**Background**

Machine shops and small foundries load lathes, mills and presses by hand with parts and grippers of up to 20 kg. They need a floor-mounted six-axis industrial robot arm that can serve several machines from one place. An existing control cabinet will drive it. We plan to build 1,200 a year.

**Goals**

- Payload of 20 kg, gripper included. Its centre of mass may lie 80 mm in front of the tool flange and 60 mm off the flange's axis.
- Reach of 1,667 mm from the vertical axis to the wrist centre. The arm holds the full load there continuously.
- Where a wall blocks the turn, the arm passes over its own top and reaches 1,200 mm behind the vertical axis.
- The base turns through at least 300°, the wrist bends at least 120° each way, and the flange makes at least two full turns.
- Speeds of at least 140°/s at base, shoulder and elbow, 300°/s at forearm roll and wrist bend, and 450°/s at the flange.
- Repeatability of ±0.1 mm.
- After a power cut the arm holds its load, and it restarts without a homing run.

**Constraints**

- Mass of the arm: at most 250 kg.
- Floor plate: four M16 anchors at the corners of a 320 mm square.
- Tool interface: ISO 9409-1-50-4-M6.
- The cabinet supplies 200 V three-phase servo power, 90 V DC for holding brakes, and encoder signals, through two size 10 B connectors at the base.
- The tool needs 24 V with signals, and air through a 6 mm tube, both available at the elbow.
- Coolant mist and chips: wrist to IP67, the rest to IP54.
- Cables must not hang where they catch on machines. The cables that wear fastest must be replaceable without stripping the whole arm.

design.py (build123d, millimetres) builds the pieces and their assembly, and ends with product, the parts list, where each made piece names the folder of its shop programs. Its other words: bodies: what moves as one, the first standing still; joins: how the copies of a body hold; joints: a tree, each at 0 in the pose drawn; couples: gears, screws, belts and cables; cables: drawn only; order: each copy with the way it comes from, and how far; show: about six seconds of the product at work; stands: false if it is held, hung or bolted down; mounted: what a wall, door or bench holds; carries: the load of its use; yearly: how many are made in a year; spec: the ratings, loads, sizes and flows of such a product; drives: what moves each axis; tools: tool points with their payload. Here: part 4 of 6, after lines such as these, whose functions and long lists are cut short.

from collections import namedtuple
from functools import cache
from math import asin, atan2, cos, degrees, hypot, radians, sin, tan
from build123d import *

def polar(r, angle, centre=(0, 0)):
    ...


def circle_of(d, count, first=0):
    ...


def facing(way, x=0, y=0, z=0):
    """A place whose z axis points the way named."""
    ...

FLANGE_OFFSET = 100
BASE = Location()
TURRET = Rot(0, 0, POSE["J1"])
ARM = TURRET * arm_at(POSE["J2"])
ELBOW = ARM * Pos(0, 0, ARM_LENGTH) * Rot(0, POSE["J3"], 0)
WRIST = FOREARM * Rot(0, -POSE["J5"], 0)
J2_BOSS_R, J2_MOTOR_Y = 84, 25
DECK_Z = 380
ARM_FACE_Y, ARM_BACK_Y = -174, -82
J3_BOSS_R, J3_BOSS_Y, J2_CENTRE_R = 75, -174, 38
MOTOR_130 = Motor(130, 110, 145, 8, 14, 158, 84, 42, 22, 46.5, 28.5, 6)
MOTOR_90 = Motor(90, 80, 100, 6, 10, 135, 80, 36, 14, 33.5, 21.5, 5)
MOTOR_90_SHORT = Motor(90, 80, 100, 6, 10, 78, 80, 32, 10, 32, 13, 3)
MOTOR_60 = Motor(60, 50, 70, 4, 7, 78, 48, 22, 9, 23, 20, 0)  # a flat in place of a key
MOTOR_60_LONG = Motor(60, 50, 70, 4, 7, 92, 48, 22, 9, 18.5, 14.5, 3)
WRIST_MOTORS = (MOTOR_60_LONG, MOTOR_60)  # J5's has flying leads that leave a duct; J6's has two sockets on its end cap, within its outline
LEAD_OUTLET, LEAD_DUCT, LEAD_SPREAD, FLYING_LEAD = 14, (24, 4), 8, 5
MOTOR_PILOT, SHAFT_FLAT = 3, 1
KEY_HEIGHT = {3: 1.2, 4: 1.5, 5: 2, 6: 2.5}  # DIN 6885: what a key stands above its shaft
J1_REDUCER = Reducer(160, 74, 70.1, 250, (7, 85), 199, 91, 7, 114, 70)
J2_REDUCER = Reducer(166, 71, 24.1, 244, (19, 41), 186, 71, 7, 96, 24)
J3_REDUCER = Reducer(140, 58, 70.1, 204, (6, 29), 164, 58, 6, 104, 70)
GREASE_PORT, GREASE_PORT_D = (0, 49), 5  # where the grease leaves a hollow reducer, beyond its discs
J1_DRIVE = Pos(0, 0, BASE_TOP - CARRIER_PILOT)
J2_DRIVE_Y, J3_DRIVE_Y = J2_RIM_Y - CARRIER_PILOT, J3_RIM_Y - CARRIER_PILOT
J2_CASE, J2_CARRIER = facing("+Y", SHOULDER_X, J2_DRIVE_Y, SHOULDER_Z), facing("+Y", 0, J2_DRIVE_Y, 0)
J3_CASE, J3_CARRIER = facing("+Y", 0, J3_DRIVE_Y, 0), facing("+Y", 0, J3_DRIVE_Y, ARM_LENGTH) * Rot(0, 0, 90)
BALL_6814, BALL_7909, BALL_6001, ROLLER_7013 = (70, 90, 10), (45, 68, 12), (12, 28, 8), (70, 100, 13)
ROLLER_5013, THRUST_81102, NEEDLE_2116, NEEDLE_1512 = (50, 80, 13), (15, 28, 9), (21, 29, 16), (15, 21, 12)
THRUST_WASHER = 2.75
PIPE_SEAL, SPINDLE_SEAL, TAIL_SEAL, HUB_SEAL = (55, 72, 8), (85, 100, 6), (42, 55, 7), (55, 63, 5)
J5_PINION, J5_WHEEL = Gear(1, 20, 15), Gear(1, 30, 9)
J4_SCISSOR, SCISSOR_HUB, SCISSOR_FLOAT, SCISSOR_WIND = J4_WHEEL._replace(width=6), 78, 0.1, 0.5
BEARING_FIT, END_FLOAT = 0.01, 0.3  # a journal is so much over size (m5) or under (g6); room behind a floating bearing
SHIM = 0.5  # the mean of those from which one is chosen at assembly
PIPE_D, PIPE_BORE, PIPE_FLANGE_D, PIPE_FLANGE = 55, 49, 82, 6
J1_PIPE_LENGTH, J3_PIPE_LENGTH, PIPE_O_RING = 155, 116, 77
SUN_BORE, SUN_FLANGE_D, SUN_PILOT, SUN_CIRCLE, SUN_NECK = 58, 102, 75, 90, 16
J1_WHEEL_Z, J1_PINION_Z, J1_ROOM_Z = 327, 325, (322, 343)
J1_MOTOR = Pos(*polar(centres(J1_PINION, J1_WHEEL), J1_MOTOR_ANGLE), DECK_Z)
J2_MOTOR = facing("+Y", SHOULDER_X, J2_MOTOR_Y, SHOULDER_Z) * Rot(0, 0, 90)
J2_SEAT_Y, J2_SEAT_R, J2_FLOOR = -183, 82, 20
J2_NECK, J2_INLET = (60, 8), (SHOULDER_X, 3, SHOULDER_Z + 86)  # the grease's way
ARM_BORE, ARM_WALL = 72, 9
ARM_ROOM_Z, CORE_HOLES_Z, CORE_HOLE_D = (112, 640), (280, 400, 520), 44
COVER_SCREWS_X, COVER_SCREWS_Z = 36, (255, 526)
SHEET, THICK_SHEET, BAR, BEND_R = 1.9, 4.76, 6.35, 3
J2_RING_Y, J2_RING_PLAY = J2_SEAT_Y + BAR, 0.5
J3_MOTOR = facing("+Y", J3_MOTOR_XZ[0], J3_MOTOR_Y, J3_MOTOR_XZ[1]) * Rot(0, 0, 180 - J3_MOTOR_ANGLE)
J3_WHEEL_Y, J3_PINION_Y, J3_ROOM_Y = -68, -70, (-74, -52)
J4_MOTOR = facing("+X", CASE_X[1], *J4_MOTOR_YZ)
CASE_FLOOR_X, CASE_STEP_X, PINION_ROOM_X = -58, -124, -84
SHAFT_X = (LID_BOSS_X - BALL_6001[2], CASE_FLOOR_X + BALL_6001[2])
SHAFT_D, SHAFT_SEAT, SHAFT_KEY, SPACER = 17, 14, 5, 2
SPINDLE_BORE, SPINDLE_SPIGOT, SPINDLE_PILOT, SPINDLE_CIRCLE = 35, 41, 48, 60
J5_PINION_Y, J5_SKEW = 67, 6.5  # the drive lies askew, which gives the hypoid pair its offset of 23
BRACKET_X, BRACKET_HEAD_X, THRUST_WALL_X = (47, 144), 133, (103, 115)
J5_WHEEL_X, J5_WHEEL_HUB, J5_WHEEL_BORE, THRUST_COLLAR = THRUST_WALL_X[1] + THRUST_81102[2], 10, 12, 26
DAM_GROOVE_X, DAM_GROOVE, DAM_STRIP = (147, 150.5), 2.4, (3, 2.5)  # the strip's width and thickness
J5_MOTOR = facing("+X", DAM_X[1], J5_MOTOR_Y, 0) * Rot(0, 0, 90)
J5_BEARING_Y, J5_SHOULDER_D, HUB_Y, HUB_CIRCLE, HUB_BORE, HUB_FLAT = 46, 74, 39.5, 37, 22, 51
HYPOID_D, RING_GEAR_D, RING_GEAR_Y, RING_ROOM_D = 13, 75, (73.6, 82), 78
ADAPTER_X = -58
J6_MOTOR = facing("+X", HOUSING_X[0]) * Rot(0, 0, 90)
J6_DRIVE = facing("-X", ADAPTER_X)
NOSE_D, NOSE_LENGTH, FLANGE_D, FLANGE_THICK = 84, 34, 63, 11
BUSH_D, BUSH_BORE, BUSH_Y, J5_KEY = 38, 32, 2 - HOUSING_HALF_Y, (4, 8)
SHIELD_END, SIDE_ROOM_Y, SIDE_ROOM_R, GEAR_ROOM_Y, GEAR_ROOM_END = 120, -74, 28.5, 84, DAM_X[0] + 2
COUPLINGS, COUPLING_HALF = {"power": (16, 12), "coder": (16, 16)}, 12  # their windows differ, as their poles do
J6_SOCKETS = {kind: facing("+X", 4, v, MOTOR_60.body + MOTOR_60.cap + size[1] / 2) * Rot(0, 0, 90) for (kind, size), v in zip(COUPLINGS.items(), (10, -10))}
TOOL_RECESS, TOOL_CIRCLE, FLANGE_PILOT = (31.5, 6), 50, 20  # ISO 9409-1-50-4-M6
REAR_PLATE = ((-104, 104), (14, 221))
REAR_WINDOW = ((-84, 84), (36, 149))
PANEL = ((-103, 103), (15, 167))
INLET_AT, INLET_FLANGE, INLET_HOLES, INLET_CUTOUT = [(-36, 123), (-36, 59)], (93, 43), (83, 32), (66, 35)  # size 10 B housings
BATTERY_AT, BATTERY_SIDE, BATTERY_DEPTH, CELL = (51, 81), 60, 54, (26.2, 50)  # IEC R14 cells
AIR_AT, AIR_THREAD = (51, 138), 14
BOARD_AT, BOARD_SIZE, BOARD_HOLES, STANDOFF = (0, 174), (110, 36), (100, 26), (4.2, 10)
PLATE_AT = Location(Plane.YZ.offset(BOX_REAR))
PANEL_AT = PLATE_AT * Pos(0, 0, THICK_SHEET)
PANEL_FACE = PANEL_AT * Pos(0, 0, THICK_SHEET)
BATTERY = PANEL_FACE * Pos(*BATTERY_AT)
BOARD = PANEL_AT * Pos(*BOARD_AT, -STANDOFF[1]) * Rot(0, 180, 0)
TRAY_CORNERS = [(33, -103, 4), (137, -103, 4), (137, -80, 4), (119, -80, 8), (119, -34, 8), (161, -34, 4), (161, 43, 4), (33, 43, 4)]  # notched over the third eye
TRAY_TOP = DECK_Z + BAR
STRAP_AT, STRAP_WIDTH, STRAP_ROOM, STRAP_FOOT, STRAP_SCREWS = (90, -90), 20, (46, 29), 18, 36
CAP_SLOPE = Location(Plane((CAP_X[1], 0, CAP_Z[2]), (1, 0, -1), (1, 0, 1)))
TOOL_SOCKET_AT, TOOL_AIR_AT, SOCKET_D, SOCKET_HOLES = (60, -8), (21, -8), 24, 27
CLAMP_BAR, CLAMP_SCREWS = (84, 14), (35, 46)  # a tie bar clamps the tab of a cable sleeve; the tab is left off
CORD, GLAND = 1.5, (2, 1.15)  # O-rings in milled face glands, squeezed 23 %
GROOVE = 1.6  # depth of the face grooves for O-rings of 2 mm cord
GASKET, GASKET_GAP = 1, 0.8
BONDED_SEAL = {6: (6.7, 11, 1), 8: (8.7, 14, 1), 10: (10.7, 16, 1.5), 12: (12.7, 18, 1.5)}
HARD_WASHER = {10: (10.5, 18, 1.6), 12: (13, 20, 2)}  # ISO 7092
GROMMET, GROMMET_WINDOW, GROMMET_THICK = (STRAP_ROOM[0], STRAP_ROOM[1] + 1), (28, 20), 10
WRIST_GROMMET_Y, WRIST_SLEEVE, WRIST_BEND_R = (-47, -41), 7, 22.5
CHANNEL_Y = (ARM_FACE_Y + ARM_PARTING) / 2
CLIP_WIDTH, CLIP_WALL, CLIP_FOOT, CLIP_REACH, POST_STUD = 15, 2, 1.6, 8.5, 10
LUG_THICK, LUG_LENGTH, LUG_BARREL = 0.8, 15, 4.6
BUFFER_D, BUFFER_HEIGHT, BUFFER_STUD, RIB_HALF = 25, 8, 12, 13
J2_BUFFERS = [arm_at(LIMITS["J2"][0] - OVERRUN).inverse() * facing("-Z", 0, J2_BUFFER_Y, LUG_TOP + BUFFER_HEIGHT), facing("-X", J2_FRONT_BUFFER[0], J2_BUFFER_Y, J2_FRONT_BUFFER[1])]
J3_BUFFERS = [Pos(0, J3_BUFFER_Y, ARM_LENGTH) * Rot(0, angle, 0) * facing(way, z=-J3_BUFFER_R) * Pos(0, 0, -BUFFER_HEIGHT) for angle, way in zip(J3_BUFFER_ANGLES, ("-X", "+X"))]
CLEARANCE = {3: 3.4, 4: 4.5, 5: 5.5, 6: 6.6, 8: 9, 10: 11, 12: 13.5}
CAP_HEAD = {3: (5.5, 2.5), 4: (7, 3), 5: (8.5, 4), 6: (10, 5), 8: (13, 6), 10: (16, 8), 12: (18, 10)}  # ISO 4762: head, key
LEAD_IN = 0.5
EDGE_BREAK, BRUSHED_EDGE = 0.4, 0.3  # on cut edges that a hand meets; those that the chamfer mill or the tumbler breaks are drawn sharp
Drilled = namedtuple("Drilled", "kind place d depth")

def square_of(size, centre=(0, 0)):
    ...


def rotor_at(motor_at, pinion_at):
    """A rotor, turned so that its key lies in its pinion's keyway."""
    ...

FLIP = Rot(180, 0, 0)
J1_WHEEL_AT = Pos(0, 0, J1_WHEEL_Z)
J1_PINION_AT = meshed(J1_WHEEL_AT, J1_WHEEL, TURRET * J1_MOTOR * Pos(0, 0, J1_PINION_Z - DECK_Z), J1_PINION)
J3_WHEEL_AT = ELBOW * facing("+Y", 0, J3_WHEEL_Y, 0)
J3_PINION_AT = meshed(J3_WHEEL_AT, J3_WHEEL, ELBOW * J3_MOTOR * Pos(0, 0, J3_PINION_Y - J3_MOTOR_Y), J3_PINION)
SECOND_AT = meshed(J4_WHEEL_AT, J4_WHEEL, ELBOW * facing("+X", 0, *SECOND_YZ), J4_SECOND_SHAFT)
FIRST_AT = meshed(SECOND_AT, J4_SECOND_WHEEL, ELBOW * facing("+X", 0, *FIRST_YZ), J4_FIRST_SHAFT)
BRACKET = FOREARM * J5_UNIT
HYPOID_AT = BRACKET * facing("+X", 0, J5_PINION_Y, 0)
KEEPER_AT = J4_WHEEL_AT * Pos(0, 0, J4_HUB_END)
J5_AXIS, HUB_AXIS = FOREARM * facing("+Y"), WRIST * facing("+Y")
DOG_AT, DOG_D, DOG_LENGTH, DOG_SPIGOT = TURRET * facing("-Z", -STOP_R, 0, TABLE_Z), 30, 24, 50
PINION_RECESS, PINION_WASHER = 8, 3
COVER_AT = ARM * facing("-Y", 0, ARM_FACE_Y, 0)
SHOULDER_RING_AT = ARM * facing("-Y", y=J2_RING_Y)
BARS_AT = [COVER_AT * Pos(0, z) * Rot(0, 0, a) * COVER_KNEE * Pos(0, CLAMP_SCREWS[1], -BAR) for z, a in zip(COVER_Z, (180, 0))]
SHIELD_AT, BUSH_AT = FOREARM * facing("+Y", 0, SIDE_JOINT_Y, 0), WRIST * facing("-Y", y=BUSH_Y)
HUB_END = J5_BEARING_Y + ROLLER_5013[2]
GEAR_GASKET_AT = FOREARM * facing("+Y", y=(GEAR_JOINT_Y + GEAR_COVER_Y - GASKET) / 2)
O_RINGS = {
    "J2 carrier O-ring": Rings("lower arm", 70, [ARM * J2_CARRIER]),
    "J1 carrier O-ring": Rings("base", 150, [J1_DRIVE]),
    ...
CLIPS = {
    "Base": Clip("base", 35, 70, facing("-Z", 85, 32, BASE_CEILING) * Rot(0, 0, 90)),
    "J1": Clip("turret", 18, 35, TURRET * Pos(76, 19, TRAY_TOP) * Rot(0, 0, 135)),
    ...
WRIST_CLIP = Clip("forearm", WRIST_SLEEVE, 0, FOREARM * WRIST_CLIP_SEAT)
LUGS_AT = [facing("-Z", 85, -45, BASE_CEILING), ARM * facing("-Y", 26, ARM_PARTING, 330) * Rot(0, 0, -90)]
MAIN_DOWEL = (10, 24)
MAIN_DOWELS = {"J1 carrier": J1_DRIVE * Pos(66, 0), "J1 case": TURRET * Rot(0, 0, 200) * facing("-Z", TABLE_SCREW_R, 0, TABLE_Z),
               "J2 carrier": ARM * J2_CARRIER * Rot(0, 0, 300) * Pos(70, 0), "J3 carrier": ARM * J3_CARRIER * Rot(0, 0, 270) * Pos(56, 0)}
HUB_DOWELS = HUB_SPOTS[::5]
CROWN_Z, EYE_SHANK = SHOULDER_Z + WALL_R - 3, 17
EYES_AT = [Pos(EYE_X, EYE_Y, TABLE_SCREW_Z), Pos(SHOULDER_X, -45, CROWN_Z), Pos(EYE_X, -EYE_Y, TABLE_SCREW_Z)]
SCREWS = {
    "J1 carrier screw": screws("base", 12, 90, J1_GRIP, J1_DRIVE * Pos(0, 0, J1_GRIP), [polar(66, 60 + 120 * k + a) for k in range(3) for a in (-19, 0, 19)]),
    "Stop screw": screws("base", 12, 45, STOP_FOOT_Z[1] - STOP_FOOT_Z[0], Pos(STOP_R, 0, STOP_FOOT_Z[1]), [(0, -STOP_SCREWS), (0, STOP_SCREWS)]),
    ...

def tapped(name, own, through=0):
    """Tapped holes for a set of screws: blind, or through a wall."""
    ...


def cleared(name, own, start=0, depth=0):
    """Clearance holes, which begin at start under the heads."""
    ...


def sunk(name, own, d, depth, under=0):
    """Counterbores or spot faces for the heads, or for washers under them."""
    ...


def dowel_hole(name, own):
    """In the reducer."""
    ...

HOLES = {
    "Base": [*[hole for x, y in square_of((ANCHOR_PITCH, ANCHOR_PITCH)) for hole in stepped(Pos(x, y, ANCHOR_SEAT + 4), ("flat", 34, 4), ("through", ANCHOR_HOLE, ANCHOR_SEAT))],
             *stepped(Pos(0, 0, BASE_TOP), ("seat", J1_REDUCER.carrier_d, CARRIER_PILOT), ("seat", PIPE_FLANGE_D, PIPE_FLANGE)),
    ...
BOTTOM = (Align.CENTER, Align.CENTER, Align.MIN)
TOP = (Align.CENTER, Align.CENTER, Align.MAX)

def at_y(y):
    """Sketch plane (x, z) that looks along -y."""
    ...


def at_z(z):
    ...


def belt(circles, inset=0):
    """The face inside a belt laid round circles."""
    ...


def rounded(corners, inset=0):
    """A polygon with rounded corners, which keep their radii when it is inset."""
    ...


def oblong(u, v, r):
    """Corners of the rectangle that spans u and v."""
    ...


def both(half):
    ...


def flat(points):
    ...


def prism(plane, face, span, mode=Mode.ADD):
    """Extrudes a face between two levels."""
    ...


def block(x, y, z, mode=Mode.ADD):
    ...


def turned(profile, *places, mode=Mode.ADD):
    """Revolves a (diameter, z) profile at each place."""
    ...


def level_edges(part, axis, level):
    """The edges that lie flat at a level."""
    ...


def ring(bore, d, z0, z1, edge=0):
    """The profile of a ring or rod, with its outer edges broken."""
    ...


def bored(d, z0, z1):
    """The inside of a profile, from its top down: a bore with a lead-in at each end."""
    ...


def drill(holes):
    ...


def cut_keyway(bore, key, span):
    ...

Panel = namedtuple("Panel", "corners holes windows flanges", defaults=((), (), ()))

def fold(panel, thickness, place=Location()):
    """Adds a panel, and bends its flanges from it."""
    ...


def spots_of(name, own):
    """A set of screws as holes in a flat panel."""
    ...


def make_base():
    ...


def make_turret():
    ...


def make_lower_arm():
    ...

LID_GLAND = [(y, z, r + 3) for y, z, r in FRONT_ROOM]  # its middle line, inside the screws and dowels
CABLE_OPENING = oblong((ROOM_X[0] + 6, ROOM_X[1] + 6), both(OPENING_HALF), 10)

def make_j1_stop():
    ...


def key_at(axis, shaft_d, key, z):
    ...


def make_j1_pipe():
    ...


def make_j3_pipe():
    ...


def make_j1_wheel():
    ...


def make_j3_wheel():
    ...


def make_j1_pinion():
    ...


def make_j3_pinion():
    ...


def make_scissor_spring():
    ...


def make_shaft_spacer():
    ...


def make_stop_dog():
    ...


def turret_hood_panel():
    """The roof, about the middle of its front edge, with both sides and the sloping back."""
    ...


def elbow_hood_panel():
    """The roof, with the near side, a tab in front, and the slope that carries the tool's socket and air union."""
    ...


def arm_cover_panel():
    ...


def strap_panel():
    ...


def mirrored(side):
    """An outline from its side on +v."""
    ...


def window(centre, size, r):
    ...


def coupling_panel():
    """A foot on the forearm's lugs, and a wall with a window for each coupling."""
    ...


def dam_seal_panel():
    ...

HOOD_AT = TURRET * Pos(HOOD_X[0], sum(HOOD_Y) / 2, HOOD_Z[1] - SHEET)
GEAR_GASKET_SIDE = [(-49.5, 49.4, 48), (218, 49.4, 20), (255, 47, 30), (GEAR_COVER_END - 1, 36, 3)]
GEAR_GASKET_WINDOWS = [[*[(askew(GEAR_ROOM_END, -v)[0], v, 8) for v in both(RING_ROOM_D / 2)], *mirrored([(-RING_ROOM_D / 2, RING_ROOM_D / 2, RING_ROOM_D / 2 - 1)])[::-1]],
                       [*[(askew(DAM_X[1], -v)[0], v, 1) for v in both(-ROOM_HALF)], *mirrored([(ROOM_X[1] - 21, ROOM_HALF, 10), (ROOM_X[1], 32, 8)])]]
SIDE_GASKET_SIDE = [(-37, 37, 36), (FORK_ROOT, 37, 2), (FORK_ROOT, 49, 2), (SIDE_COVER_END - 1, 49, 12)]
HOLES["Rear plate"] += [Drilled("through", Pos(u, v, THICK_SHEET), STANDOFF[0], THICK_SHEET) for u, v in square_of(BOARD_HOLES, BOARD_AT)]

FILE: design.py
PANELS = {
    "Rear plate": (Panel(oblong(*REAR_PLATE, 5), spots_of("Rear plate screw", PLATE_AT) + spots_of("Panel foot screw", PLATE_AT), [oblong(*REAR_WINDOW, 3)]), THICK_SHEET),
    "Connector panel": (Panel(oblong(*PANEL, 8), [*spots_of("Panel foot screw", PANEL_AT), (*AIR_AT, AIR_THREAD + 0.5)],
                              [*[window(at, INLET_CUTOUT, 2) for at in INLET_AT], window(BATTERY_AT, (BATTERY_SIDE + 1, BATTERY_SIDE + 1), 3)]), THICK_SHEET),
    "Cable tray": (Panel(TRAY_CORNERS, spots_of("Tray screw", TURRET)), BAR),
    "Cable strap": (strap_panel(), SHEET),
    "Turret hood": (turret_hood_panel(), SHEET),
    "Shoulder ring": (Panel(2 * J2_SEAT_R - J2_RING_PLAY, [(0, 0, 2 * J2_CENTRE_R + J2_RING_PLAY), *spots_of("Shoulder screw", SHOULDER_RING_AT),
                                                           *[(u, v, BONDED_SEAL[10][1] + 2) for u, v, _ in spots_of("J2 grease plug", SHOULDER_RING_AT)]]), BAR),
    "Arm cover": (arm_cover_panel(), SHEET),
    "Tie bar": (Panel(window((0, 0), CLAMP_BAR, 3)), BAR),
    "Elbow hood": (elbow_hood_panel(), SHEET),
    "Cable shield": (Panel([(-37, -37, 36.9), (SHIELD_END, -37, 3), (SHIELD_END, 37, 3), (-37, 37, 36.9)], [(0, 0, BUSH_D + 3), *spots_of("Shield screw", SHIELD_AT)]), SHEET),
    "Scissor keeper": (Panel(SCISSOR_HUB + 14, [(0, 0, SPINDLE_PILOT + 1), *spots_of("Spindle screw", KEEPER_AT)]), SHEET),
    "Coupling bracket": (coupling_panel(), SHEET),
    "Motor plate seal": (dam_seal_panel(), DAM_STRIP[1]),
    # grips the wrist harness on J5's axis; slit to go round it
    "Wrist grommet": (Panel(BUSH_BORE + 0.6, [(0, 0, WRIST_SLEEVE)], [oblong(both(0.25), (0, BUSH_BORE), 0)]), WRIST_GROMMET_Y[1] - WRIST_GROMMET_Y[0]),
    "Gear cover gasket": (Panel(mirrored(GEAR_GASKET_SIDE), [(u, v, 4.3) for u, v, _ in spots_of("Gear cover screw", GEAR_GASKET_AT)], GEAR_GASKET_WINDOWS), GASKET),
    # its round hole wipes the cable bush
    "Side cover gasket": (Panel(mirrored(SIDE_GASKET_SIDE), [(0, 0, BUSH_D - 0.4), *spots_of("Shield screw", SHIELD_AT), *spots_of("Side cover screw", SHIELD_AT)], [CABLE_OPENING]), GASKET),
    # slit at one side to go round the harness
    "Grommet": (Panel(window((0, 0), GROMMET, 3), windows=[window((0, 0), GROMMET_WINDOW, 7), oblong((0, GROMMET[0]), both(0.25), 0)]), GROMMET_THICK),
}


def sheet_piece(name):
    with BuildPart() as piece:
        fold(*PANELS[name])
        if name in HOLES:
            drill(HOLES[name])
    return piece.part


def make_rear_plate():
    return sheet_piece("Rear plate")


def make_connector_panel():
    return sheet_piece("Connector panel")


def make_cable_tray():
    return sheet_piece("Cable tray")


def make_cable_strap():
    return sheet_piece("Cable strap")


def make_turret_hood():
    return sheet_piece("Turret hood")


def make_shoulder_ring():
    return sheet_piece("Shoulder ring")


def make_arm_cover():
    with BuildPart() as cover:
        fold(*PANELS["Arm cover"])
        # brushed all round, on both sides
        rim = [face for face in cover.faces() if face.area < SHEET * face.outer_wire().length / 2 and len(face.edges()) > 3]
        chamfer([edge for face in rim for edge in face.edges() if sum(edge in other.edges() for other in rim) == 1], BRUSHED_EDGE)
    return cover.part


def make_tie_bar():
    return sheet_piece("Tie bar")


def make_elbow_hood():
    return sheet_piece("Elbow hood")


def make_cable_shield():
    return sheet_piece("Cable shield")


def make_scissor_keeper():
    return sheet_piece("Scissor keeper")


def make_coupling_bracket():
    return sheet_piece("Coupling bracket")


def make_motor_plate_seal():
    return sheet_piece("Motor plate seal")


def make_wrist_grommet():
    return sheet_piece("Wrist grommet")


def make_gear_cover_gasket():
    return sheet_piece("Gear cover gasket")


def make_side_cover_gasket():
    return sheet_piece("Side cover gasket")


def make_grommet():
    return sheet_piece("Grommet")


def make_battery_board():
    """Shares the cells' 6 V out to the six pulse coders"""
    with BuildPart() as board:
        with BuildSketch():
            RectangleRounded(*BOARD_SIZE, 2)
            with GridLocations(*BOARD_HOLES, 2, 2):
                Circle(1.6, mode=Mode.SUBTRACT)
        extrude(amount=1.6)
    return board.part


# ================================================================ bought parts
RUN = 0.1  # play on the diameter between what turns inside a bought unit


def round_part(profile):
    with BuildPart() as part:
        turned(profile)
    return part.part


@cache
def cap_screw(d, length, low_head=0):
    head, key, high = CAP_HEAD[d][0], CAP_HEAD[d][1] - 0.5 * bool(low_head), low_head or d
    with BuildPart() as screw:
        turned([(0, -length), (0.8 * d, -length), (d, 0.1 * d - length), (d, 0), (head, 0), (head, high - 0.1 * d), (head - 0.2 * d, high), (0, high)])
        with BuildSketch(at_z(high)):
            RegularPolygon(key / 2, 6, major_radius=False)
        extrude(amount=-0.55 * high, mode=Mode.SUBTRACT)
    return screw.part


def fitted(name):
    return [place * cap_screw(SCREWS[name].d, SCREWS[name].length, SCREWS[name].low_head) for place in SCREWS[name].places]


def washers(name, bore, d, thickness):
    washer = round_part(ring(bore, d, 0, thickness))
    return [place * Pos(0, 0, -thickness) * washer for place in SCREWS[name].places]


def bonded_seals(*names):
    return [seal for name in names for seal in washers(name, *BONDED_SEAL[SCREWS[name].d])]


@cache
def shim(bore, d):
    return round_part(ring(bore, d, 0, SHIM))


@cache
def dowel(d, length):
    return round_part(ring(0, d, 0, length, d / 10))


@cache
def parallel_key(width, length):
    with BuildPart() as key:
        with BuildSketch():
            SlotOverall(length, width)
        extrude(amount=width)
    return key.part


def raceway(bore, d, width, play=0):
    land, top = bore + (0.32 if d == BALL_6001[1] else 0.42) * (d - bore) + play, bore + 0.7 * (d - bore) + play
    z0, z1 = width / 4 - play / 4, 3 * width / 4 + play / 4
    band = [(land, z0), (top, z0), (top, z1), (land, z1)] if bore > SHAFT_D else []
    return [(land, 0), *band, (land, width)]


@cache
def inner_ring(bore, d, width):
    return round_part(raceway(bore, d, width) + bored(bore, 0, width))


@cache
def outer_ring(bore, d, width):
    return round_part(ring(0, d, 0, width, 0.3)[1:-1] + raceway(bore, d, width, RUN)[::-1])


def needle_bearing(bore, d, width):
    """Its needles run on the hardened shaft."""
    return round_part(ring(bore + RUN / 2, d, 0, width, 0.3))


@cache
def thrust_washers(bore, d, width):
    """The housing washer, and the shaft washer with the rollers."""
    return round_part(ring(bore + 1, d, 0, THRUST_WASHER, 0.3)), round_part(ring(bore, d - 0.3, THRUST_WASHER + RUN / 4, width, 0.3))

@cache
def lip_seal(bore, d, width):
    return round_part([(bore + 2, 0), (d, 0), (d, width - 0.4), (d - 0.8, width), (d - 2.5, width), (d - 2.5, 1.2), (bore + 3.6, 1.2), (bore + 3, width - 0.6), (bore, width - 0.6), (bore, width - 1.6)])


def v_ring(bore, d, width):
    """Its body, and the lip that flares from the bore."""
    return round_part([(bore, 0), (d - 3, 0), (d, 4), (bore + 5, 4), (d + 3, width - 0.8), (d + 3, width), (d + 1, width), (bore, 5)])


@cache
def o_ring(bore, cord=2):
    with BuildPart() as seal:
        Torus((bore + cord) / 2, cord / 2)
    return seal.part


def laid_in(name):
    return [place * Pos(0, 0, -GLAND[1] / 2) * o_ring(O_RINGS[name].bore, CORD) for place in O_RINGS[name].places]


def make_lid_o_ring():
    path = belt(LID_GLAND).outer_wire()
    with BuildPart() as seal:
        with BuildSketch(Plane(path @ 0, z_dir=path % 0)):
            Circle(CORD / 2)
        sweep(path=path)
    return seal.part


def o_groove(bore, z):
    turned(ring(bore - 0.4, bore + 5, z - GROOVE / 2, z + GROOVE / 2), mode=Mode.SUBTRACT)


# ---------------------------------------------------------------- servo motors
END_SHIELD, SOCKET_LENGTH = 6, 12


def motor_sockets(motor):
    """Place and thread of the power socket and of the pulse coder's."""
    return [(facing("+X", motor.square / 2 - 1, 0, motor.body - 22), 22), (facing("+X", max(motor.cap_d / 2 - 3, motor.square / 2 - 15), 0, motor.body + 19), 16)]


def lead_outlets(motor):
    return [facing("-X", -motor.square / 2 - LEAD_DUCT[1], v, LEAD_OUTLET) for v in both(-LEAD_SPREAD)]


@cache
def motor_housing(motor):
    with BuildPart() as housing:
        with BuildSketch():
            RectangleRounded(motor.square, motor.square, motor.square / 10)
            with Locations(circle_of(motor.circle, 4, 45)):
                Circle(CLEARANCE[motor.screw] / 2, mode=Mode.SUBTRACT)
        extrude(amount=motor.flange)
        with BuildSketch(at_z(motor.flange)):
            RegularPolygon(motor.square / 2 - (motor not in WRIST_MOTORS), 8, major_radius=False, rotation=22.5)
        extrude(amount=motor.body - motor.flange)
        turned([(0, -MOTOR_PILOT), (motor.pilot - 1, -MOTOR_PILOT), (motor.pilot, LEAD_IN - MOTOR_PILOT), (motor.pilot, 0), (0, 0)])
        turned(ring(0, 0.86 * motor.square, motor.flange, motor.body - END_SHIELD), mode=Mode.SUBTRACT)
        turned(ring(0, motor.shaft_d + 3 + RUN, -MOTOR_PILOT, motor.body), mode=Mode.SUBTRACT)
        for z in (motor.flange - 5, motor.body - END_SHIELD):
            turned(ring(0, 2 * motor.shaft_d + 8, z, z + 5), mode=Mode.SUBTRACT)
        if motor is MOTOR_60_LONG:
            block((-motor.square / 2 - LEAD_DUCT[1], -motor.square / 2), both(LEAD_DUCT[0] / 2), (LEAD_OUTLET - 6, motor.body))
        if motor not in WRIST_MOTORS:
            place, d = motor_sockets(motor)[0]
            turned(ring(0, d, 0, SOCKET_LENGTH), place)
            with Locations(place):
                Box(d + 8, d + 8, 2, align=BOTTOM)
            o_groove(motor.pilot + 2, GROOVE / 2)
    return housing.part


def stack_of(motor):
    return motor.flange + 4, 0.66 * motor.body


@cache
def motor_stator(motor):
    (z0, z1), d = stack_of(motor), motor.square
    head = (z1 - z0) / 6
    return round_part([(0.56 * d, z0), (0.76 * d, z0), (0.76 * d, z0 + head), (0.86 * d, z0 + head), (0.86 * d, z1 - head), (0.76 * d, z1 - head),
                       (0.76 * d, z1), (0.56 * d, z1), (0.5 * d, z1 - head), (0.5 * d, z0 + head)])


@cache
def motor_brake(motor):
    return round_part(ring(motor.shaft_d + 4, 0.74 * motor.square, 0.72 * motor.body, motor.body - END_SHIELD, 1))


@cache
def motor_bearing(motor):
    return round_part(ring(motor.shaft_d + 3 + RUN, 2 * motor.shaft_d + 8, 0, 5))


def motor_bearings(motor, *places):
    return [place * Pos(0, 0, z) * motor_bearing(motor) for place in places for z in (motor.flange - 5, motor.body - END_SHIELD)]


def shaft_hole(motor):
    return [Drilled("tap", facing("-Z", z=-motor.shaft), *{9: (3, 8), 10: (4, 10)}.get(motor.shaft_d, (6, 16)))]


@cache
def motor_rotor(motor):
    (z0, z1), d, shoulder = stack_of(motor), motor.shaft_d, motor.seat - motor.shaft
    with BuildPart() as rotor:
        turned([(0, -motor.shaft), (d - 1, -motor.shaft), (d, LEAD_IN - motor.shaft), (d, shoulder), (d + 3, shoulder), (d + 3, motor.body + 4),
                (0.6 * motor.cap_d, motor.body + 4), (0.6 * motor.cap_d, motor.body + 5), (0, motor.body + 5)])
        turned(ring(0, d + 7, motor.flange + RUN / 2, 0.72 * motor.body - RUN / 2))
        turned(ring(0, 0.5 * motor.square - 1, z0 + (z1 - z0) / 6, z1 - (z1 - z0) / 6))
        if motor.key:
            block((d / 2 - 1, d / 2 + KEY_HEIGHT[motor.key]), both(motor.key / 2), (1 - motor.shaft, shoulder - 1))
        else:
            block((d / 2 - SHAFT_FLAT, d), both(d), (-motor.shaft, shoulder - 1), Mode.SUBTRACT)
        drill(shaft_hole(motor))
    return rotor.part


@cache
def pulse_coder(motor):
    with BuildPart() as coder:
        with BuildSketch(at_z(motor.body)) as foot:
            RegularPolygon(motor.cap_d / 2, 8, major_radius=False, rotation=22.5)
            fillet(foot.vertices(), motor.cap_d / 4)
        extrude(amount=motor.cap, taper=4)
        fillet(level_edges(coder.part, "Z", motor.body + motor.cap), motor.cap / 7)
        turned(ring(0, 0.6 * motor.cap_d, motor.body + motor.cap - 0.8, motor.body + motor.cap), mode=Mode.SUBTRACT)
        if motor is MOTOR_130:
            with BuildSketch(at_z(motor.body)):
                RegularPolygon(motor.square / 2 - 4, 8, major_radius=False, rotation=22.5)
            extrude(amount=5, taper=20)
        if motor not in WRIST_MOTORS:
            place, d = motor_sockets(motor)[1]
            turned(ring(0, d, -16, SOCKET_LENGTH), place)
            # flutes down to the wells of the cap's four screws, which are left off
            flute = [(0, 5), (6, 5), (6, 10), (9, 10), (10, motor.cap), (0, motor.cap)]
            turned(flute, *[Pos(u, v, motor.body) for u, v in circle_of(motor.cap_d - 9, 4, 45)], mode=Mode.SUBTRACT)
        if motor is MOTOR_60:
            block((-8, 16), both(14), (motor.body + motor.cap - 2, motor.body + motor.cap + 0.5))
            add([at * socket_shell(kind) for kind, at in J6_SOCKETS.items()])
        turned(ring(0, 0.7 * motor.cap_d, motor.body, motor.body + motor.cap - 4), mode=Mode.SUBTRACT)
    return coder.part


@cache
def coder_board(motor):
    return round_part(ring(0, 0.7 * motor.cap_d, motor.body + 8, motor.body + 9.6))


PLUG_REACH = {22: 28, 16: 24}  # from the socket's foot to the line of the cable


@cache
def angle_plug(d):
    """Keyed round plug with a coupling nut; its cable leaves along +y."""
    with BuildPart() as plug:
        turned([(d, 3.5), (d + 6, 3.5), (d + 6, 15), (d + 1, 16), (d + 1, PLUG_REACH[d] + d / 2), (d - 4, PLUG_REACH[d] + d / 2 + 2), (0, PLUG_REACH[d] + d / 2 + 2), (0, SOCKET_LENGTH), (d, SOCKET_LENGTH)])
        turned([(0, 0), (d - 4, 0), (d - 4, 18), (d - 1, 18), (d - 1, 26), (d - 6, 28), (0, 28)], facing("+Y", z=PLUG_REACH[d]))
    return plug.part


# ---------------------------------------------------------------- reducers; their teeth and pins are left off
OUTPUT_FLANGE, DISC, PLANET = 23, 8, 8
POSTS = (60, 180, 300)


def main_bearing_z(unit):
    return OUTPUT_FLANGE - 10, OUTPUT_FLANGE + 2 * DISC + 1


def post_faces(unit, gap=0):
    inner, outer = unit.bore / 2 + 10 - gap, unit.carrier_d / 2 - 5 + gap
    half = 27 + 3 * gap
    post = Face(Wire([Edge.make_three_point_arc(*[polar(r, a) for a in (-half, 0, half)]) for r in (inner, outer)]
                     + [Edge.make_line(polar(inner, a), polar(outer, a)) for a in both(half)]))
    return Sketch([Rot(0, 0, a) * post for a in POSTS])


def reducer_case(unit, holes):
    with BuildPart() as case:
        turned(ring(0, unit.spigot_d, unit.nose, unit.spigot, 1))
        turned(ring(0, unit.flange_d, *unit.flange, 1))
        turned(ring(0, unit.carrier_d + RUN, 0, unit.spigot), mode=Mode.SUBTRACT)
        turned(ring(0, unit.carrier_d + 8 + RUN, main_bearing_z(unit)[0] - RUN / 2, main_bearing_z(unit)[1] + 8 + RUN / 2), mode=Mode.SUBTRACT)
        o_groove(unit.spigot_d + 3, unit.flange[1] - GROOVE / 2)
        drill(holes)
    return case.part


def reducer_carrier(unit, holes):
    with BuildPart() as carrier:
        turned(ring(unit.bore, unit.carrier_d, 0, unit.length - PLANET - 1, LEAD_IN))
        turned(ring(0, unit.carrier_d, OUTPUT_FLANGE, OUTPUT_FLANGE + 2 * DISC), mode=Mode.SUBTRACT)
        extrude(Pos(0, 0, OUTPUT_FLANGE) * post_faces(unit), amount=2 * DISC, dir=(0, 0, 1))
        for z in main_bearing_z(unit):
            turned(ring(unit.carrier_d - 7, unit.carrier_d, z, z + 8), mode=Mode.SUBTRACT)
        turned(ring(0, 16, OUTPUT_FLANGE - 1, unit.length), *PolarLocations(unit.cranks / 2, 3), mode=Mode.SUBTRACT)
        drill(holes)
    return carrier.part


def main_bearings(unit, place):
    bearing = round_part(ring(unit.carrier_d - 7, unit.carrier_d + 8, 0, 8))
    return [place * Pos(0, 0, z) * bearing for z in main_bearing_z(unit)]


def cycloid_discs(unit, place):
    with BuildPart() as disc:
        with BuildSketch():
            Circle(unit.carrier_d / 2 + 3.5)
            Circle(unit.bore / 2 + 1, mode=Mode.SUBTRACT)
            add(post_faces(unit, 2), mode=Mode.SUBTRACT)
            with PolarLocations(unit.cranks / 2, 3):
                Circle(12, mode=Mode.SUBTRACT)
        extrude(amount=DISC - 0.5)
    return [place * Pos(0, 0, OUTPUT_FLANGE + k * (DISC + 0.5)) * disc.part for k in range(2)]


def crankshafts(unit, place):
    """Each with its planet gear."""
    z0, z1, planet = OUTPUT_FLANGE, OUTPUT_FLANGE + 2 * DISC, unit.cranks - unit.input_d - 0.4
    planet = min(planet, unit.carrier_d - unit.cranks - 1)
    crank = round_part([(0, z0 - 1), (16, z0 - 1), (16, z0), (24, z0), (24, z1), (16, z1), (16, unit.length - PLANET), (planet, unit.length - PLANET), (planet, unit.length), (0, unit.length)])
    return [place * at * crank for at in PolarLocations(unit.cranks / 2, 3)]


def sun_gear(unit, seat, holes):
    bearing = seat + SUN_NECK
    end, journal = bearing + BALL_6814[2], BALL_6814[0] + BEARING_FIT
    with BuildPart() as sun:
        turned([(SUN_BORE, 8), (unit.input_d, 8), (unit.input_d, unit.length + RUN), (SUN_FLANGE_D, unit.length + RUN), (SUN_FLANGE_D, seat), (SUN_PILOT, seat),
                (SUN_PILOT, bearing), (journal, bearing), (journal, end - LEAD_IN), (journal - 1, end), (SUN_BORE, end)])
        drill(holes)
    return sun.part


def make_j2_input_gear():
    motor, end = MOTOR_130, J2_DRIVE_Y + OUTPUT_FLANGE - J2_MOTOR_Y
    shoulder, floor, head = motor.seat - motor.shaft, -motor.shaft - 0.5, -motor.shaft - SCREWS["J2 draw screw"].grip
    with BuildPart() as gear:
        turned([(12, end), (J2_REDUCER.input_d, end), (J2_REDUCER.input_d, head - 8), (38, head), (38, shoulder), (motor.shaft_d, shoulder),
                (motor.shaft_d, floor), (CLEARANCE[6], floor), (CLEARANCE[6], head), (12, head)])
        cut_keyway(motor.shaft_d, motor.key, (floor, shoulder))
    return gear.part


HYPOID_END = J5_WHEEL_X + J5_WHEEL_HUB + J5_WHEEL.width - PINION_RECESS - 0.5
HYPOID_HOLE = [Drilled("tap", Pos(0, 0, HYPOID_END), 5, 12)]
HYPOID_KEY_X, HYPOID_COLLAR_X = J5_WHEEL_X + 5, THRUST_WALL_X[0] - THRUST_81102[2] - SHIM


def make_hypoid_pinion():
    """Only a hypoid generator cuts the pair, so it comes from a gear maker."""
    front, rear, nose, collar, step = NEEDLE_2116[0], NEEDLE_1512[0], BRACKET_X[0] - 1, HYPOID_COLLAR_X, J5_WHEEL_X - SHIM
    with BuildPart() as pinion:
        turned([(0, 22), (HYPOID_D - 4, 22), (HYPOID_D, 25), (HYPOID_D, 34), (rear, 40), (rear, nose - 1), (front, nose), (front, collar - 4), (THRUST_COLLAR, collar - 4),
                (THRUST_COLLAR, collar), (rear, collar), (rear, step), (J5_WHEEL_BORE, step), (J5_WHEEL_BORE, HYPOID_END), (0, HYPOID_END)])
        with Locations(key_at(Location(), J5_WHEEL_BORE, J5_KEY[0], HYPOID_KEY_X)):
            add(parallel_key(*J5_KEY), mode=Mode.SUBTRACT)
        drill(HYPOID_HOLE)
    return pinion.part


def make_hypoid_wheel():
    (y0, y1), foot, spigot = RING_GEAR_Y, HUB_END + SHIM, SHIMS["Hypoid shim"][0]
    with BuildPart() as wheel:
        turned([(0, HUB_END - 4), (HUB_BORE, HUB_END - 4), (HUB_BORE, HUB_END), (spigot, HUB_END), (spigot, foot), (HUB_SEAL[0], foot), (HUB_SEAL[0], foot + 1), (48, foot + 3.5), (48, J5_PINION_Y + 2),
                (57, y0 + 2), (60, y0), (RING_GEAR_D, y0), (RING_GEAR_D, y1 - 3), (RING_GEAR_D - 6, y1), (0, y1)])
        drill(cleared("Hub screw", HUB_AXIS) + sunk("Hub screw", HUB_AXIS, 9.5, 5) + [Drilled("ream", facing("-Z", u, v, HUB_END), 5, 11) for u, v in HUB_DOWELS])
    return wheel.part


OUTPUT_Z = (20, FLANGE_OFFSET + ADAPTER_X - FLANGE_THICK)


def make_j6_reducer_case():
    with BuildPart() as case:
        turned([(42, -4), (MOTOR_60.pilot - 1, -4), (MOTOR_60.pilot, -3.5), (MOTOR_60.pilot, 0), (NOSE_D, 0), (NOSE_D, NOSE_LENGTH - 9), (NOSE_D - 2, NOSE_LENGTH - 3),
                (NOSE_D - 8, NOSE_LENGTH), (FLANGE_D + 1, NOSE_LENGTH), (FLANGE_D + 1, OUTPUT_Z[0] + 8), (FLANGE_D + 4, OUTPUT_Z[0] + 8), (FLANGE_D + 4, OUTPUT_Z[0]), (56, OUTPUT_Z[0]), (56, 1), (42, 1)])
        drill(cleared("Nose screw", WRIST * J6_DRIVE) + sunk("Nose screw", WRIST * J6_DRIVE, 8, 7))
    return case.part


def make_j6_flexspline():
    (z0, z1), play = OUTPUT_Z, RUN / 2
    with BuildPart() as output:
        turned([(52, 2), (56 - RUN, 2), (56 - RUN, z0 + play), (FLANGE_D + 4 - RUN, z0 + play), (FLANGE_D + 4 - RUN, z0 + 8 - play), (FLANGE_D, z0 + 8 - play), (FLANGE_D, z1),
                (FLANGE_PILOT, z1), (FLANGE_PILOT, z1 + 4), (0, z1 + 4), (0, z0 - 1), (52, z0 - 1)])
        drill(UNIT_HOLES["J6 flexspline"])
    return output.part


def make_j6_wave_generator():
    d = MOTOR_60.shaft_d
    with BuildPart() as generator:
        turned([(d, -15), (18, -15), (18, 2), (52 - RUN, 2), (52 - RUN, 9), (d, 9), (d, 7), (CLEARANCE[3], 7), (CLEARANCE[3], 5.2), (d, 5.2)])
        block((d / 2 - SHAFT_FLAT, d / 2 + 1), both(4), (-13, 6))
    return generator.part


def grease_port(unit, spot=GREASE_PORT):
    top = unit.length - PLANET - 1
    return [Drilled("through", Pos(*spot, top), GREASE_PORT_D, top)]


UNIT_HOLES = {
    "J1 reducer case": tapped("Turret screw", TURRET * J1_DRIVE) + dowel_hole("J1 case", TURRET * J1_DRIVE),
    "J1 reducer carrier": cleared("J1 carrier screw", J1_DRIVE) + dowel_hole("J1 carrier", J1_DRIVE) + grease_port(J1_REDUCER),
    "J1 sun gear": tapped("J1 wheel screw", J1_DRIVE),
    "J2 reducer case": cleared("J2 case screw", TURRET * J2_CASE),
    "J2 reducer carrier": tapped("Shoulder screw", ARM * J2_CARRIER, OUTPUT_FLANGE - 2) + dowel_hole("J2 carrier", ARM * J2_CARRIER)
                          + grease_port(J2_REDUCER, polar(J2_NECK[0] / 2 - 3, POSTS[0])),
    "J3 reducer case": cleared("J3 case screw", ELBOW * J3_CASE) + sunk("J3 case screw", ELBOW * J3_CASE, 14, 10),
    "J3 reducer carrier": tapped("Elbow screw", ARM * J3_CARRIER, OUTPUT_FLANGE - 2) + dowel_hole("J3 carrier", ARM * J3_CARRIER) + grease_port(J3_REDUCER),
    "J3 sun gear": tapped("J3 wheel screw", ELBOW * J3_CASE, 9),
    "Hypoid pinion": HYPOID_HOLE,
    "J6 flexspline": tapped("Flange screw", WRIST * J6_DRIVE),
}


# ---------------------------------------------------------------- fittings
def make_eye_bolt():
    with BuildPart() as eye:
        turned([(0, -EYE_SHANK), (10, -EYE_SHANK), (10, 0), (25, 0), (25, 4), (14, 10), (0, 10)])
        with Locations(facing("-Y", z=24)):
            Torus(17.5, 5)
    return eye.part


def make_inlet():
    with BuildPart() as inlet:
        with BuildSketch():
            RectangleRounded(*INLET_FLANGE, 4)
            with Locations(square_of(INLET_HOLES)):
                Circle(CLEARANCE[4] / 2, mode=Mode.SUBTRACT)
        extrude(amount=5)
        with BuildSketch():
            RectangleRounded(73, INLET_FLANGE[1], 6)
        extrude(amount=27)
        with BuildSketch(at_z(27)):
            RectangleRounded(67, 37, 4)
            RectangleRounded(52, 25, 2, mode=Mode.SUBTRACT)
            with GridLocations(9, 11, 5, 2):
                Circle(2)
        extrude(amount=-14, mode=Mode.SUBTRACT)
        Box(INLET_CUTOUT[0] - 2, INLET_CUTOUT[1] - 2, 14, align=TOP)
        lever = [(12, 8, 3), (44, 24, 2), (42, 30, 2), (10, 18, 3)]
        for side in (1, -1):
            for y in (21.5, -24):
                prism(at_y, rounded([(side * u, v, r) for u, v, r in lever]), (y, y + 2.5))
            turned(ring(0, 4, -23, 23), facing("+Y", side * 34.5, 0, 23.5))
    return inlet.part


def make_battery_case():
    with BuildPart() as case:
        with BuildSketch():
            RectangleRounded(BATTERY_SIDE + 8, 84, 4)
            with Locations([(u - BATTERY_AT[0], v - BATTERY_AT[1]) for u, v, _ in spots_of("Battery case screw", PANEL_AT)]):
                Circle(CLEARANCE[3] / 2, mode=Mode.SUBTRACT)
        extrude(amount=3)
        with BuildSketch():
            RectangleRounded(BATTERY_SIDE, BATTERY_SIDE, 4)
        extrude(amount=-BATTERY_DEPTH)
        turned(ring(0, CELL[0] + 0.2, 3 - CELL[1], 3), *GridLocations(28, 28, 2, 2), mode=Mode.SUBTRACT)
        drill(tapped("Battery cap screw", BATTERY))
    return case.part


def make_battery_cap():
    with BuildPart() as cap:
        with BuildSketch(at_z(3)):
            RectangleRounded(BATTERY_SIDE + 4, BATTERY_SIDE + 4, 5)
            Circle(CLEARANCE[4] / 2, mode=Mode.SUBTRACT)
        extrude(amount=4)
    return cap.part


AIR_SHANK = 14


def make_air_union():
    with BuildPart() as union:
        with BuildSketch():
            RegularPolygon(9.5, 6, major_radius=False)
        extrude(amount=7)
        turned([(6, -AIR_SHANK), (AIR_THREAD, -AIR_SHANK), (AIR_THREAD, 7), (16, 7), (16, 19), (14, 20), (6, 20)])
        turned([(0, -AIR_SHANK), (6, -AIR_SHANK), (6, 9), (11.5, 9), (11.5, 20), (0, 20)], mode=Mode.SUBTRACT)
    return union.part


def make_union_nut():
    with BuildPart() as nut:
        with BuildSketch():
            RegularPolygon(8.5, 6, major_radius=False)
            Circle(AIR_THREAD / 2, mode=Mode.SUBTRACT)
        extrude(amount=-4)
    return nut.part


def make_socket_nut():
    with BuildPart() as nut:
        with BuildSketch():
            RegularPolygon(2.75, 6, major_radius=False)
        extrude(amount=2.4)
        turned([(0, 2.4), (5.2, 2.4), (4.4, 4), (0, 4)])
        Hole(1.5)
    return nut.part


def post_thread(clip):
    return [Drilled("tap", Pos(0, 0, clip.post), 6, POST_STUD + 0.5)]


def clip_post(clip):
    with BuildPart() as post:
        with BuildSketch():
            RegularPolygon(5, 6, major_radius=False)
        extrude(amount=clip.post)
        Cylinder(3, POST_STUD, align=TOP)
        drill(post_thread(clip))
    return post.part


def loop_of(clip):
    return Pos(clip.d / 2 + CLIP_REACH, 0, clip.post + clip.d / 2 + CLIP_WALL) * facing("+Y")


def cable_clip(clip):
    with BuildPart() as band:
        block((-7, clip.d / 2 + CLIP_REACH), both(CLIP_WIDTH / 2), (clip.post, clip.post + CLIP_FOOT))
        Hole(3.2, clip.post + CLIP_FOOT)
        with Locations(loop_of(clip)):
            Cylinder(clip.d / 2 + CLIP_WALL, CLIP_WIDTH)
            Cylinder(clip.d / 2, CLIP_WIDTH, mode=Mode.SUBTRACT)
    return band.part


def make_earth_lug():
    with BuildPart() as lug:
        with BuildSketch():
            add(belt([(0, 0, 4), (LUG_LENGTH - 4, 0, 1.5)]))
            Circle(2.15, mode=Mode.SUBTRACT)
        extrude(amount=LUG_THICK)
        turned(ring(0, LUG_BARREL - 0.2, LUG_LENGTH - 7, LUG_LENGTH), facing("+X", z=LUG_BARREL / 2))
    return lug.part


def make_tool_socket():
    """With its screwed dust cap."""
    with BuildPart() as socket:
        with BuildSketch():
            RectangleRounded(35, 35, 3)
            with GridLocations(SOCKET_HOLES, SOCKET_HOLES, 2, 2):
                Circle(CLEARANCE[3] / 2, mode=Mode.SUBTRACT)
        extrude(amount=3)
        turned([(0, -12), (SOCKET_D, -12), (SOCKET_D, 3), (27, 3), (27, 12), (31, 12), (31, 32), (27, 35), (0, 35)])
    return socket.part


def make_buffer():
    return round_part([(0, -BUFFER_STUD), (8, -BUFFER_STUD), (8, 0), (BUFFER_D, 0), (BUFFER_D, BUFFER_HEIGHT - 1), (BUFFER_D - 2, BUFFER_HEIGHT), (0, BUFFER_HEIGHT)])


SHELL, BARB = 1, 0.4


def barbs(half, z, way):
    """A ramp on each side, whose catching face lies at z."""
    for side in (1, -1):
        prism(at_y, flat([(side * half, z), (side * (half + BARB), z), (side * half, z + 3 * way)]), both(2))


@cache
def socket_shell(kind):
    w, h = COUPLINGS[kind]
    with BuildPart(mode=Mode.PRIVATE) as shell:
        Box(w, h - 0.2, 2 * COUPLING_HALF)
        block(both(w / 2 - SHELL), both(h / 2 - SHELL), (-COUPLING_HALF, 0), Mode.SUBTRACT)
        block(both(w), both(2.2), (-10, -6.5), Mode.SUBTRACT)
    return shell.part


@cache
def coupling_socket(kind):
    """Snaps into its window from +z."""
    w, h = COUPLINGS[kind]
    with BuildPart() as socket:
        add(socket_shell(kind))
        Box(w + 3, h - 0.2, 1.5, align=BOTTOM)
        barbs(w / 2, -SHEET, -1)
    return socket.part


@cache
def coupling_plug(kind):
    w, h = COUPLINGS[kind]
    with BuildPart() as plug:
        Box(w - 2 * SHELL, h - 2 * SHELL, 2 * COUPLING_HALF, align=TOP)
        barbs(w / 2 - SHELL, -10, 1)
    return plug.part


def make_core_plug():
    d, grip = CORE_HOLE_D, ARM_WALL + 1
    return round_part([(0, 0), (d - 2.5, 0), (d - 2.5, -grip - 3), (d - 1, -grip - 3), (d + 0.8, -grip), (d, -grip), (d, 0), (d + 4, 0), (d + 3, 1.5), (0, 1.5)])


# ================================================================ assembly
MOTORS = {"J1": (MOTOR_130, TURRET * J1_MOTOR), "J2": (MOTOR_130, TURRET * J2_MOTOR), "J3": (MOTOR_90, ELBOW * J3_MOTOR),
          "J4": (MOTOR_90_SHORT, ELBOW * J4_MOTOR), "J5": (MOTOR_60_LONG, BRACKET * J5_MOTOR), "J6": (MOTOR_60, WRIST * J6_MOTOR)}
PLUG_TURNS = {"J1": (-125, -135), "J2": (-90, -135), "J3": (0, 0), "J4": (180, 180)}  # which way the power and coder leads leave
PLUGS = {axis: [MOTORS[axis][1] * place * Rot(0, 0, turn) for (place, _), turn in zip(motor_sockets(MOTORS[axis][0]), turns)] for axis, turns in PLUG_TURNS.items()}
LARGE = [MOTORS[axis][1] for axis in ("J1", "J2")]
J3_AT, J4_AT, J5_AT, J6_AT = (MOTORS[axis][1] for axis in ("J3", "J4", "J5", "J6"))
SUN_BEARINGS = [Pos(0, 0, J1_ROOM_Z[1]), ELBOW * facing("+Y", y=J3_ROOM_Y[1])]
SHAFT_BEARINGS = [at * Pos(0, 0, x) for at in (FIRST_AT, SECOND_AT) for x in (SHAFT_X[0], CASE_FLOOR_X)]
THRUST_BEARINGS = [HYPOID_AT * facing(way, z=x) for way, x in zip(("-Z", "+Z"), THRUST_WALL_X)]
UNIONS = [(PANEL_FACE * Pos(*AIR_AT), THICK_SHEET), (ELBOW * CAP_SLOPE * Pos(*TOOL_AIR_AT), SHEET)]
TOOL_SOCKET = ELBOW * CAP_SLOPE * Pos(*TOOL_SOCKET_AT)
IN_GROOVE = Pos(0, 0, GROOVE / 2)
STRAP_Z = TRAY_TOP + STRAP_ROOM[1] / 2
GROMMETS_AT = [TURRET * facing("+Y", *STRAP_AT, STRAP_Z), *[ARM * Pos(0, CHANNEL_Y, z) for z in COVER_SCREWS_Z]]
SHIMS = {"Pinion shim": (15, 22), "Hypoid shim": (45, 55)}  # they set the hypoid pair's mesh and backlash
# The J5 wheel is clamped on the preload shim against the shaft's shoulder, so its thickness alone preloads the thrust bearings.
GRADED_SHIMS = {"Preload shim": (J5_WHEEL_BORE, 14.8), "Tail shim": (60, 67.8), "J4 retainer shim": (91, 99.8), "J5 retainer shim": (72, 79.8)}

if __name__ == "__main__":
    eye_bolt, inlet, air_union, union_nut, core_plug = make_eye_bolt(), make_inlet(), make_air_union(), make_union_nut(), make_core_plug()
    tie_bar, spacer, grommet, socket_nut, earth_lug = make_tie_bar(), make_shaft_spacer(), make_grommet(), make_socket_nut(), make_earth_lug()
    cell, standoff = round_part(ring(0, CELL[0], 0, CELL[1], 1)), round_part(ring(3, STANDOFF[0], 0, STANDOFF[1]))
    buffer, spring = make_buffer(), make_scissor_spring()
    assembly = Compound(children=[
        BASE * make_base(),  # Base-1
        BASE * make_j1_stop(),  # J1 stop-1
        PLATE_AT * make_rear_plate(),  # Rear plate-1
        PANEL_AT * make_connector_panel(),  # Connector panel-1
        PANEL_FACE * Pos(*INLET_AT[0]) * inlet,  # Inlet-1
        PANEL_FACE * Pos(*INLET_AT[1]) * inlet,  # Signal inlet-1
        BATTERY * make_battery_case(),  # Battery case-1
        BATTERY * make_battery_cap(),  # Battery cap-1
        *[BATTERY * Pos(u, v, 3 - CELL[1]) * cell for u, v in square_of((28, 28))],  # Cell
        BOARD * make_battery_board(),  # Battery board-1
        *[PANEL_AT * Pos(u, v) * FLIP * standoff for u, v in square_of(BOARD_HOLES, BOARD_AT)],  # Standoff
        *[at * air_union for at, _ in UNIONS],  # Air union
        *[at * Pos(0, 0, -wall) * union_nut for at, wall in UNIONS],  # Union nut
        *[at * earth_lug for at in LUGS_AT],  # Earth lug
        *[at * Pos(0, 0, -GROMMET_THICK / 2) * grommet for at in GROMMETS_AT],  # Grommet
        CLIPS["Base"].place * clip_post(CLIPS["Base"]),  # Base clip post-1
        CLIPS["Base"].place * cable_clip(CLIPS["Base"]),  # Base cable clip-1
        CLIPS["J1"].place * clip_post(CLIPS["J1"]),  # J1 clip post-1
        CLIPS["J1"].place * cable_clip(CLIPS["J1"]),  # J1 cable clip-1
        CLIPS["J2"].place * clip_post(CLIPS["J2"]),  # J2 clip post-1
        CLIPS["J2"].place * cable_clip(CLIPS["J2"]),  # J2 cable clip-1
        CLIPS["J3"].place * clip_post(CLIPS["J3"]),  # J3 clip post-1
        CLIPS["J3"].place * cable_clip(CLIPS["J3"]),  # J3 cable clip-1
        CLIPS["Elbow"].place * clip_post(CLIPS["Elbow"]),  # Elbow clip post-1
        CLIPS["Elbow"].place * cable_clip(CLIPS["Elbow"]),  # Elbow cable clip-1
        CLIPS["Forearm"].place * clip_post(CLIPS["Forearm"]),  # Forearm clip post-1
        CLIPS["Forearm"].place * cable_clip(CLIPS["Forearm"]),  # Forearm cable clip-1

        WRIST_CLIP.place * cable_clip(WRIST_CLIP),  # Wrist cable clip-1

        J1_DRIVE * Pos(0, 0, -PIPE_FLANGE) * make_j1_pipe(),  # J1 pipe-1
        TURRET * J1_DRIVE * reducer_case(J1_REDUCER, UNIT_HOLES["J1 reducer case"]),  # J1 reducer case-1
        J1_DRIVE * reducer_carrier(J1_REDUCER, UNIT_HOLES["J1 reducer carrier"]),  # J1 reducer carrier-1
        *main_bearings(J1_REDUCER, J1_DRIVE),  # J1 main bearing
        *cycloid_discs(J1_REDUCER, J1_DRIVE),  # J1 cycloid disc
        *crankshafts(J1_REDUCER, J1_DRIVE),  # J1 crankshaft
        *[at * FLIP * IN_GROOVE * o_ring(PIPE_O_RING) for at in (J1_DRIVE, ARM * J3_CARRIER)],  # Pipe O-ring
        *washers("J1 carrier screw", *HARD_WASHER[12]),  # Hard washer M12
        *washers("Turret screw", *HARD_WASHER[10]),  # Hard washer M10
        *washers("Elbow screw", *HARD_WASHER[10]),  # Hard washer M10
        *[at * Pos(0, 0, -MAIN_DOWEL[1] / 2) * dowel(*MAIN_DOWEL) for at in MAIN_DOWELS.values()],  # Reducer dowel
        *laid_in("J1 carrier O-ring"),  # J1 carrier O-ring
        *bonded_seals("J1 outlet plug"),  # Bonded washer M12
        *bonded_seals("J1 grease plug", "J2 inlet plug", "J2 grease plug", "Oil plug"),  # Bonded washer M10
        *bonded_seals("J3 grease plug", "J3 outlet plug", "Lock pin plug"),  # Bonded washer M8
        *bonded_seals("J5 grease plug"),  # Bonded washer M6
        TURRET * J1_DRIVE * Pos(0, 0, J1_REDUCER.flange[1] - GROOVE / 2) * o_ring(J1_REDUCER.spigot_d + 3),  # J1 case O-ring-1
        J1_DRIVE * sun_gear(J1_REDUCER, J1_WHEEL_Z - J1_DRIVE.position.Z, UNIT_HOLES["J1 sun gear"]),  # J1 sun gear-1
        J1_WHEEL_AT * make_j1_wheel(),  # J1 wheel-1
        J1_PINION_AT * make_j1_pinion(),  # J1 pinion-1
        *washers("J1 pinion screw", 6.4, 28, PINION_WASHER),  # J1 pinion washer
        *[at * inner_ring(*BALL_6814) for at in SUN_BEARINGS],  # Sun bearing inner
        *[at * outer_ring(*BALL_6814) for at in SUN_BEARINGS],  # Sun bearing outer
        *[at * Pos(0, 0, BALL_6814[2] + 1 + PIPE_SEAL[2]) * FLIP * lip_seal(*PIPE_SEAL) for at in SUN_BEARINGS],  # Pipe seal

        TURRET * make_turret(),  # Turret-1
        DOG_AT * make_stop_dog(),  # Stop dog-1
        *[TURRET * at * eye_bolt for at in EYES_AT],  # Eye bolt
        TURRET * Pos(0, 0, DECK_Z) * make_cable_tray(),  # Cable tray-1
        TURRET * Pos(*STRAP_AT, TRAY_TOP + STRAP_ROOM[1]) * make_cable_strap(),  # Cable strap-1
        HOOD_AT * make_turret_hood(),  # Turret hood-1
        *[at * motor_housing(MOTOR_130) for at in LARGE],  # Large motor housing
        *[at * motor_stator(MOTOR_130) for at in LARGE],  # Large stator
        *[at * motor_brake(MOTOR_130) for at in LARGE],  # Large brake
        *[at * pulse_coder(MOTOR_130) for at in LARGE],  # Large pulse coder
        *[at * coder_board(MOTOR_130) for at in LARGE],  # Large coder board
        *motor_bearings(MOTOR_130, *LARGE),  # Large motor bearing
        *[at * motor_rotor(MOTOR_130) for at in (rotor_at(LARGE[0], J1_PINION_AT), LARGE[1])],  # Large rotor
        *[at * IN_GROOVE * o_ring(MOTOR_130.pilot + 2) for at in LARGE],  # Large motor O-ring
        *[power * angle_plug(22) for power, _ in PLUGS.values()],  # Power plug
        *[coder * angle_plug(16) for _, coder in PLUGS.values()],  # Coder plug

        TURRET * J2_CASE * reducer_case(J2_REDUCER, UNIT_HOLES["J2 reducer case"]),  # J2 reducer case-1
        ARM * J2_CARRIER * reducer_carrier(J2_REDUCER, UNIT_HOLES["J2 reducer carrier"]),  # J2 reducer carrier-1
        *main_bearings(J2_REDUCER, ARM * J2_CARRIER),  # J2 main bearing
        *cycloid_discs(J2_REDUCER, ARM * J2_CARRIER),  # J2 cycloid disc
        *crankshafts(J2_REDUCER, ARM * J2_CARRIER),  # J2 crankshaft
        *laid_in("J2 carrier O-ring"),  # J2 carrier O-ring
        TURRET * J2_CASE * Pos(0, 0, J2_REDUCER.flange[1] - GROOVE / 2) * o_ring(J2_REDUCER.spigot_d + 3),  # J2 case O-ring-1
        LARGE[1] * make_j2_input_gear(),  # J2 input gear-1
        ARM * make_lower_arm(),  # Lower arm-1
        SHOULDER_RING_AT * make_shoulder_ring(),  # Shoulder ring-1
        *[ARM * facing("+Y", 0, ARM_BACK_Y, z) * core_plug for z in CORE_HOLES_Z],  # Core plug
        COVER_AT * make_arm_cover(),  # Arm cover-1
        *[at * tie_bar for at in BARS_AT],  # Tie bar

        ARM * J3_CARRIER * Pos(0, 0, -PIPE_FLANGE) * make_j3_pipe(),  # J3 pipe-1
        *[ARM * at * buffer for at in J2_BUFFERS + J3_BUFFERS],  # Buffer
        *laid_in("J3 port O-ring"),  # J3 port O-ring
        ELBOW * J3_CASE * reducer_case(J3_REDUCER, UNIT_HOLES["J3 reducer case"]),  # J3 reducer case-1
        ARM * J3_CARRIER * reducer_carrier(J3_REDUCER, UNIT_HOLES["J3 reducer carrier"]),  # J3 reducer carrier-1
        *main_bearings(J3_REDUCER, ARM * J3_CARRIER),  # J3 main bearing
        *cycloid_discs(J3_REDUCER, ARM * J3_CARRIER),  # J3 cycloid disc
        *crankshafts(J3_REDUCER, ARM * J3_CARRIER),  # J3 crankshaft
        ELBOW * J3_CASE * Pos(0, 0, J3_REDUCER.flange[1] - GROOVE / 2) * o_ring(J3_REDUCER.spigot_d + 3),  # J3 case O-ring-1
        ELBOW * J3_CASE * sun_gear(J3_REDUCER, J3_WHEEL_Y - J3_DRIVE_Y, UNIT_HOLES["J3 sun gear"]),  # J3 sun gear-1
        J3_WHEEL_AT * make_j3_wheel(),  # J3 wheel-1
        J3_PINION_AT * make_j3_pinion(),  # J3 pinion-1
        *washers("J3 pinion screw", 6.4, 17, PINION_WASHER),  # J3 pinion washer
        J3_AT * motor_housing(MOTOR_90),  # J3 motor housing-1
        J3_AT * motor_stator(MOTOR_90),  # J3 stator-1
        J3_AT * motor_brake(MOTOR_90),  # J3 brake-1
        J3_AT * pulse_coder(MOTOR_90),  # J3 pulse coder-1
        J3_AT * coder_board(MOTOR_90),  # J3 coder board-1
        *motor_bearings(MOTOR_90, J3_AT),  # J3 motor bearing
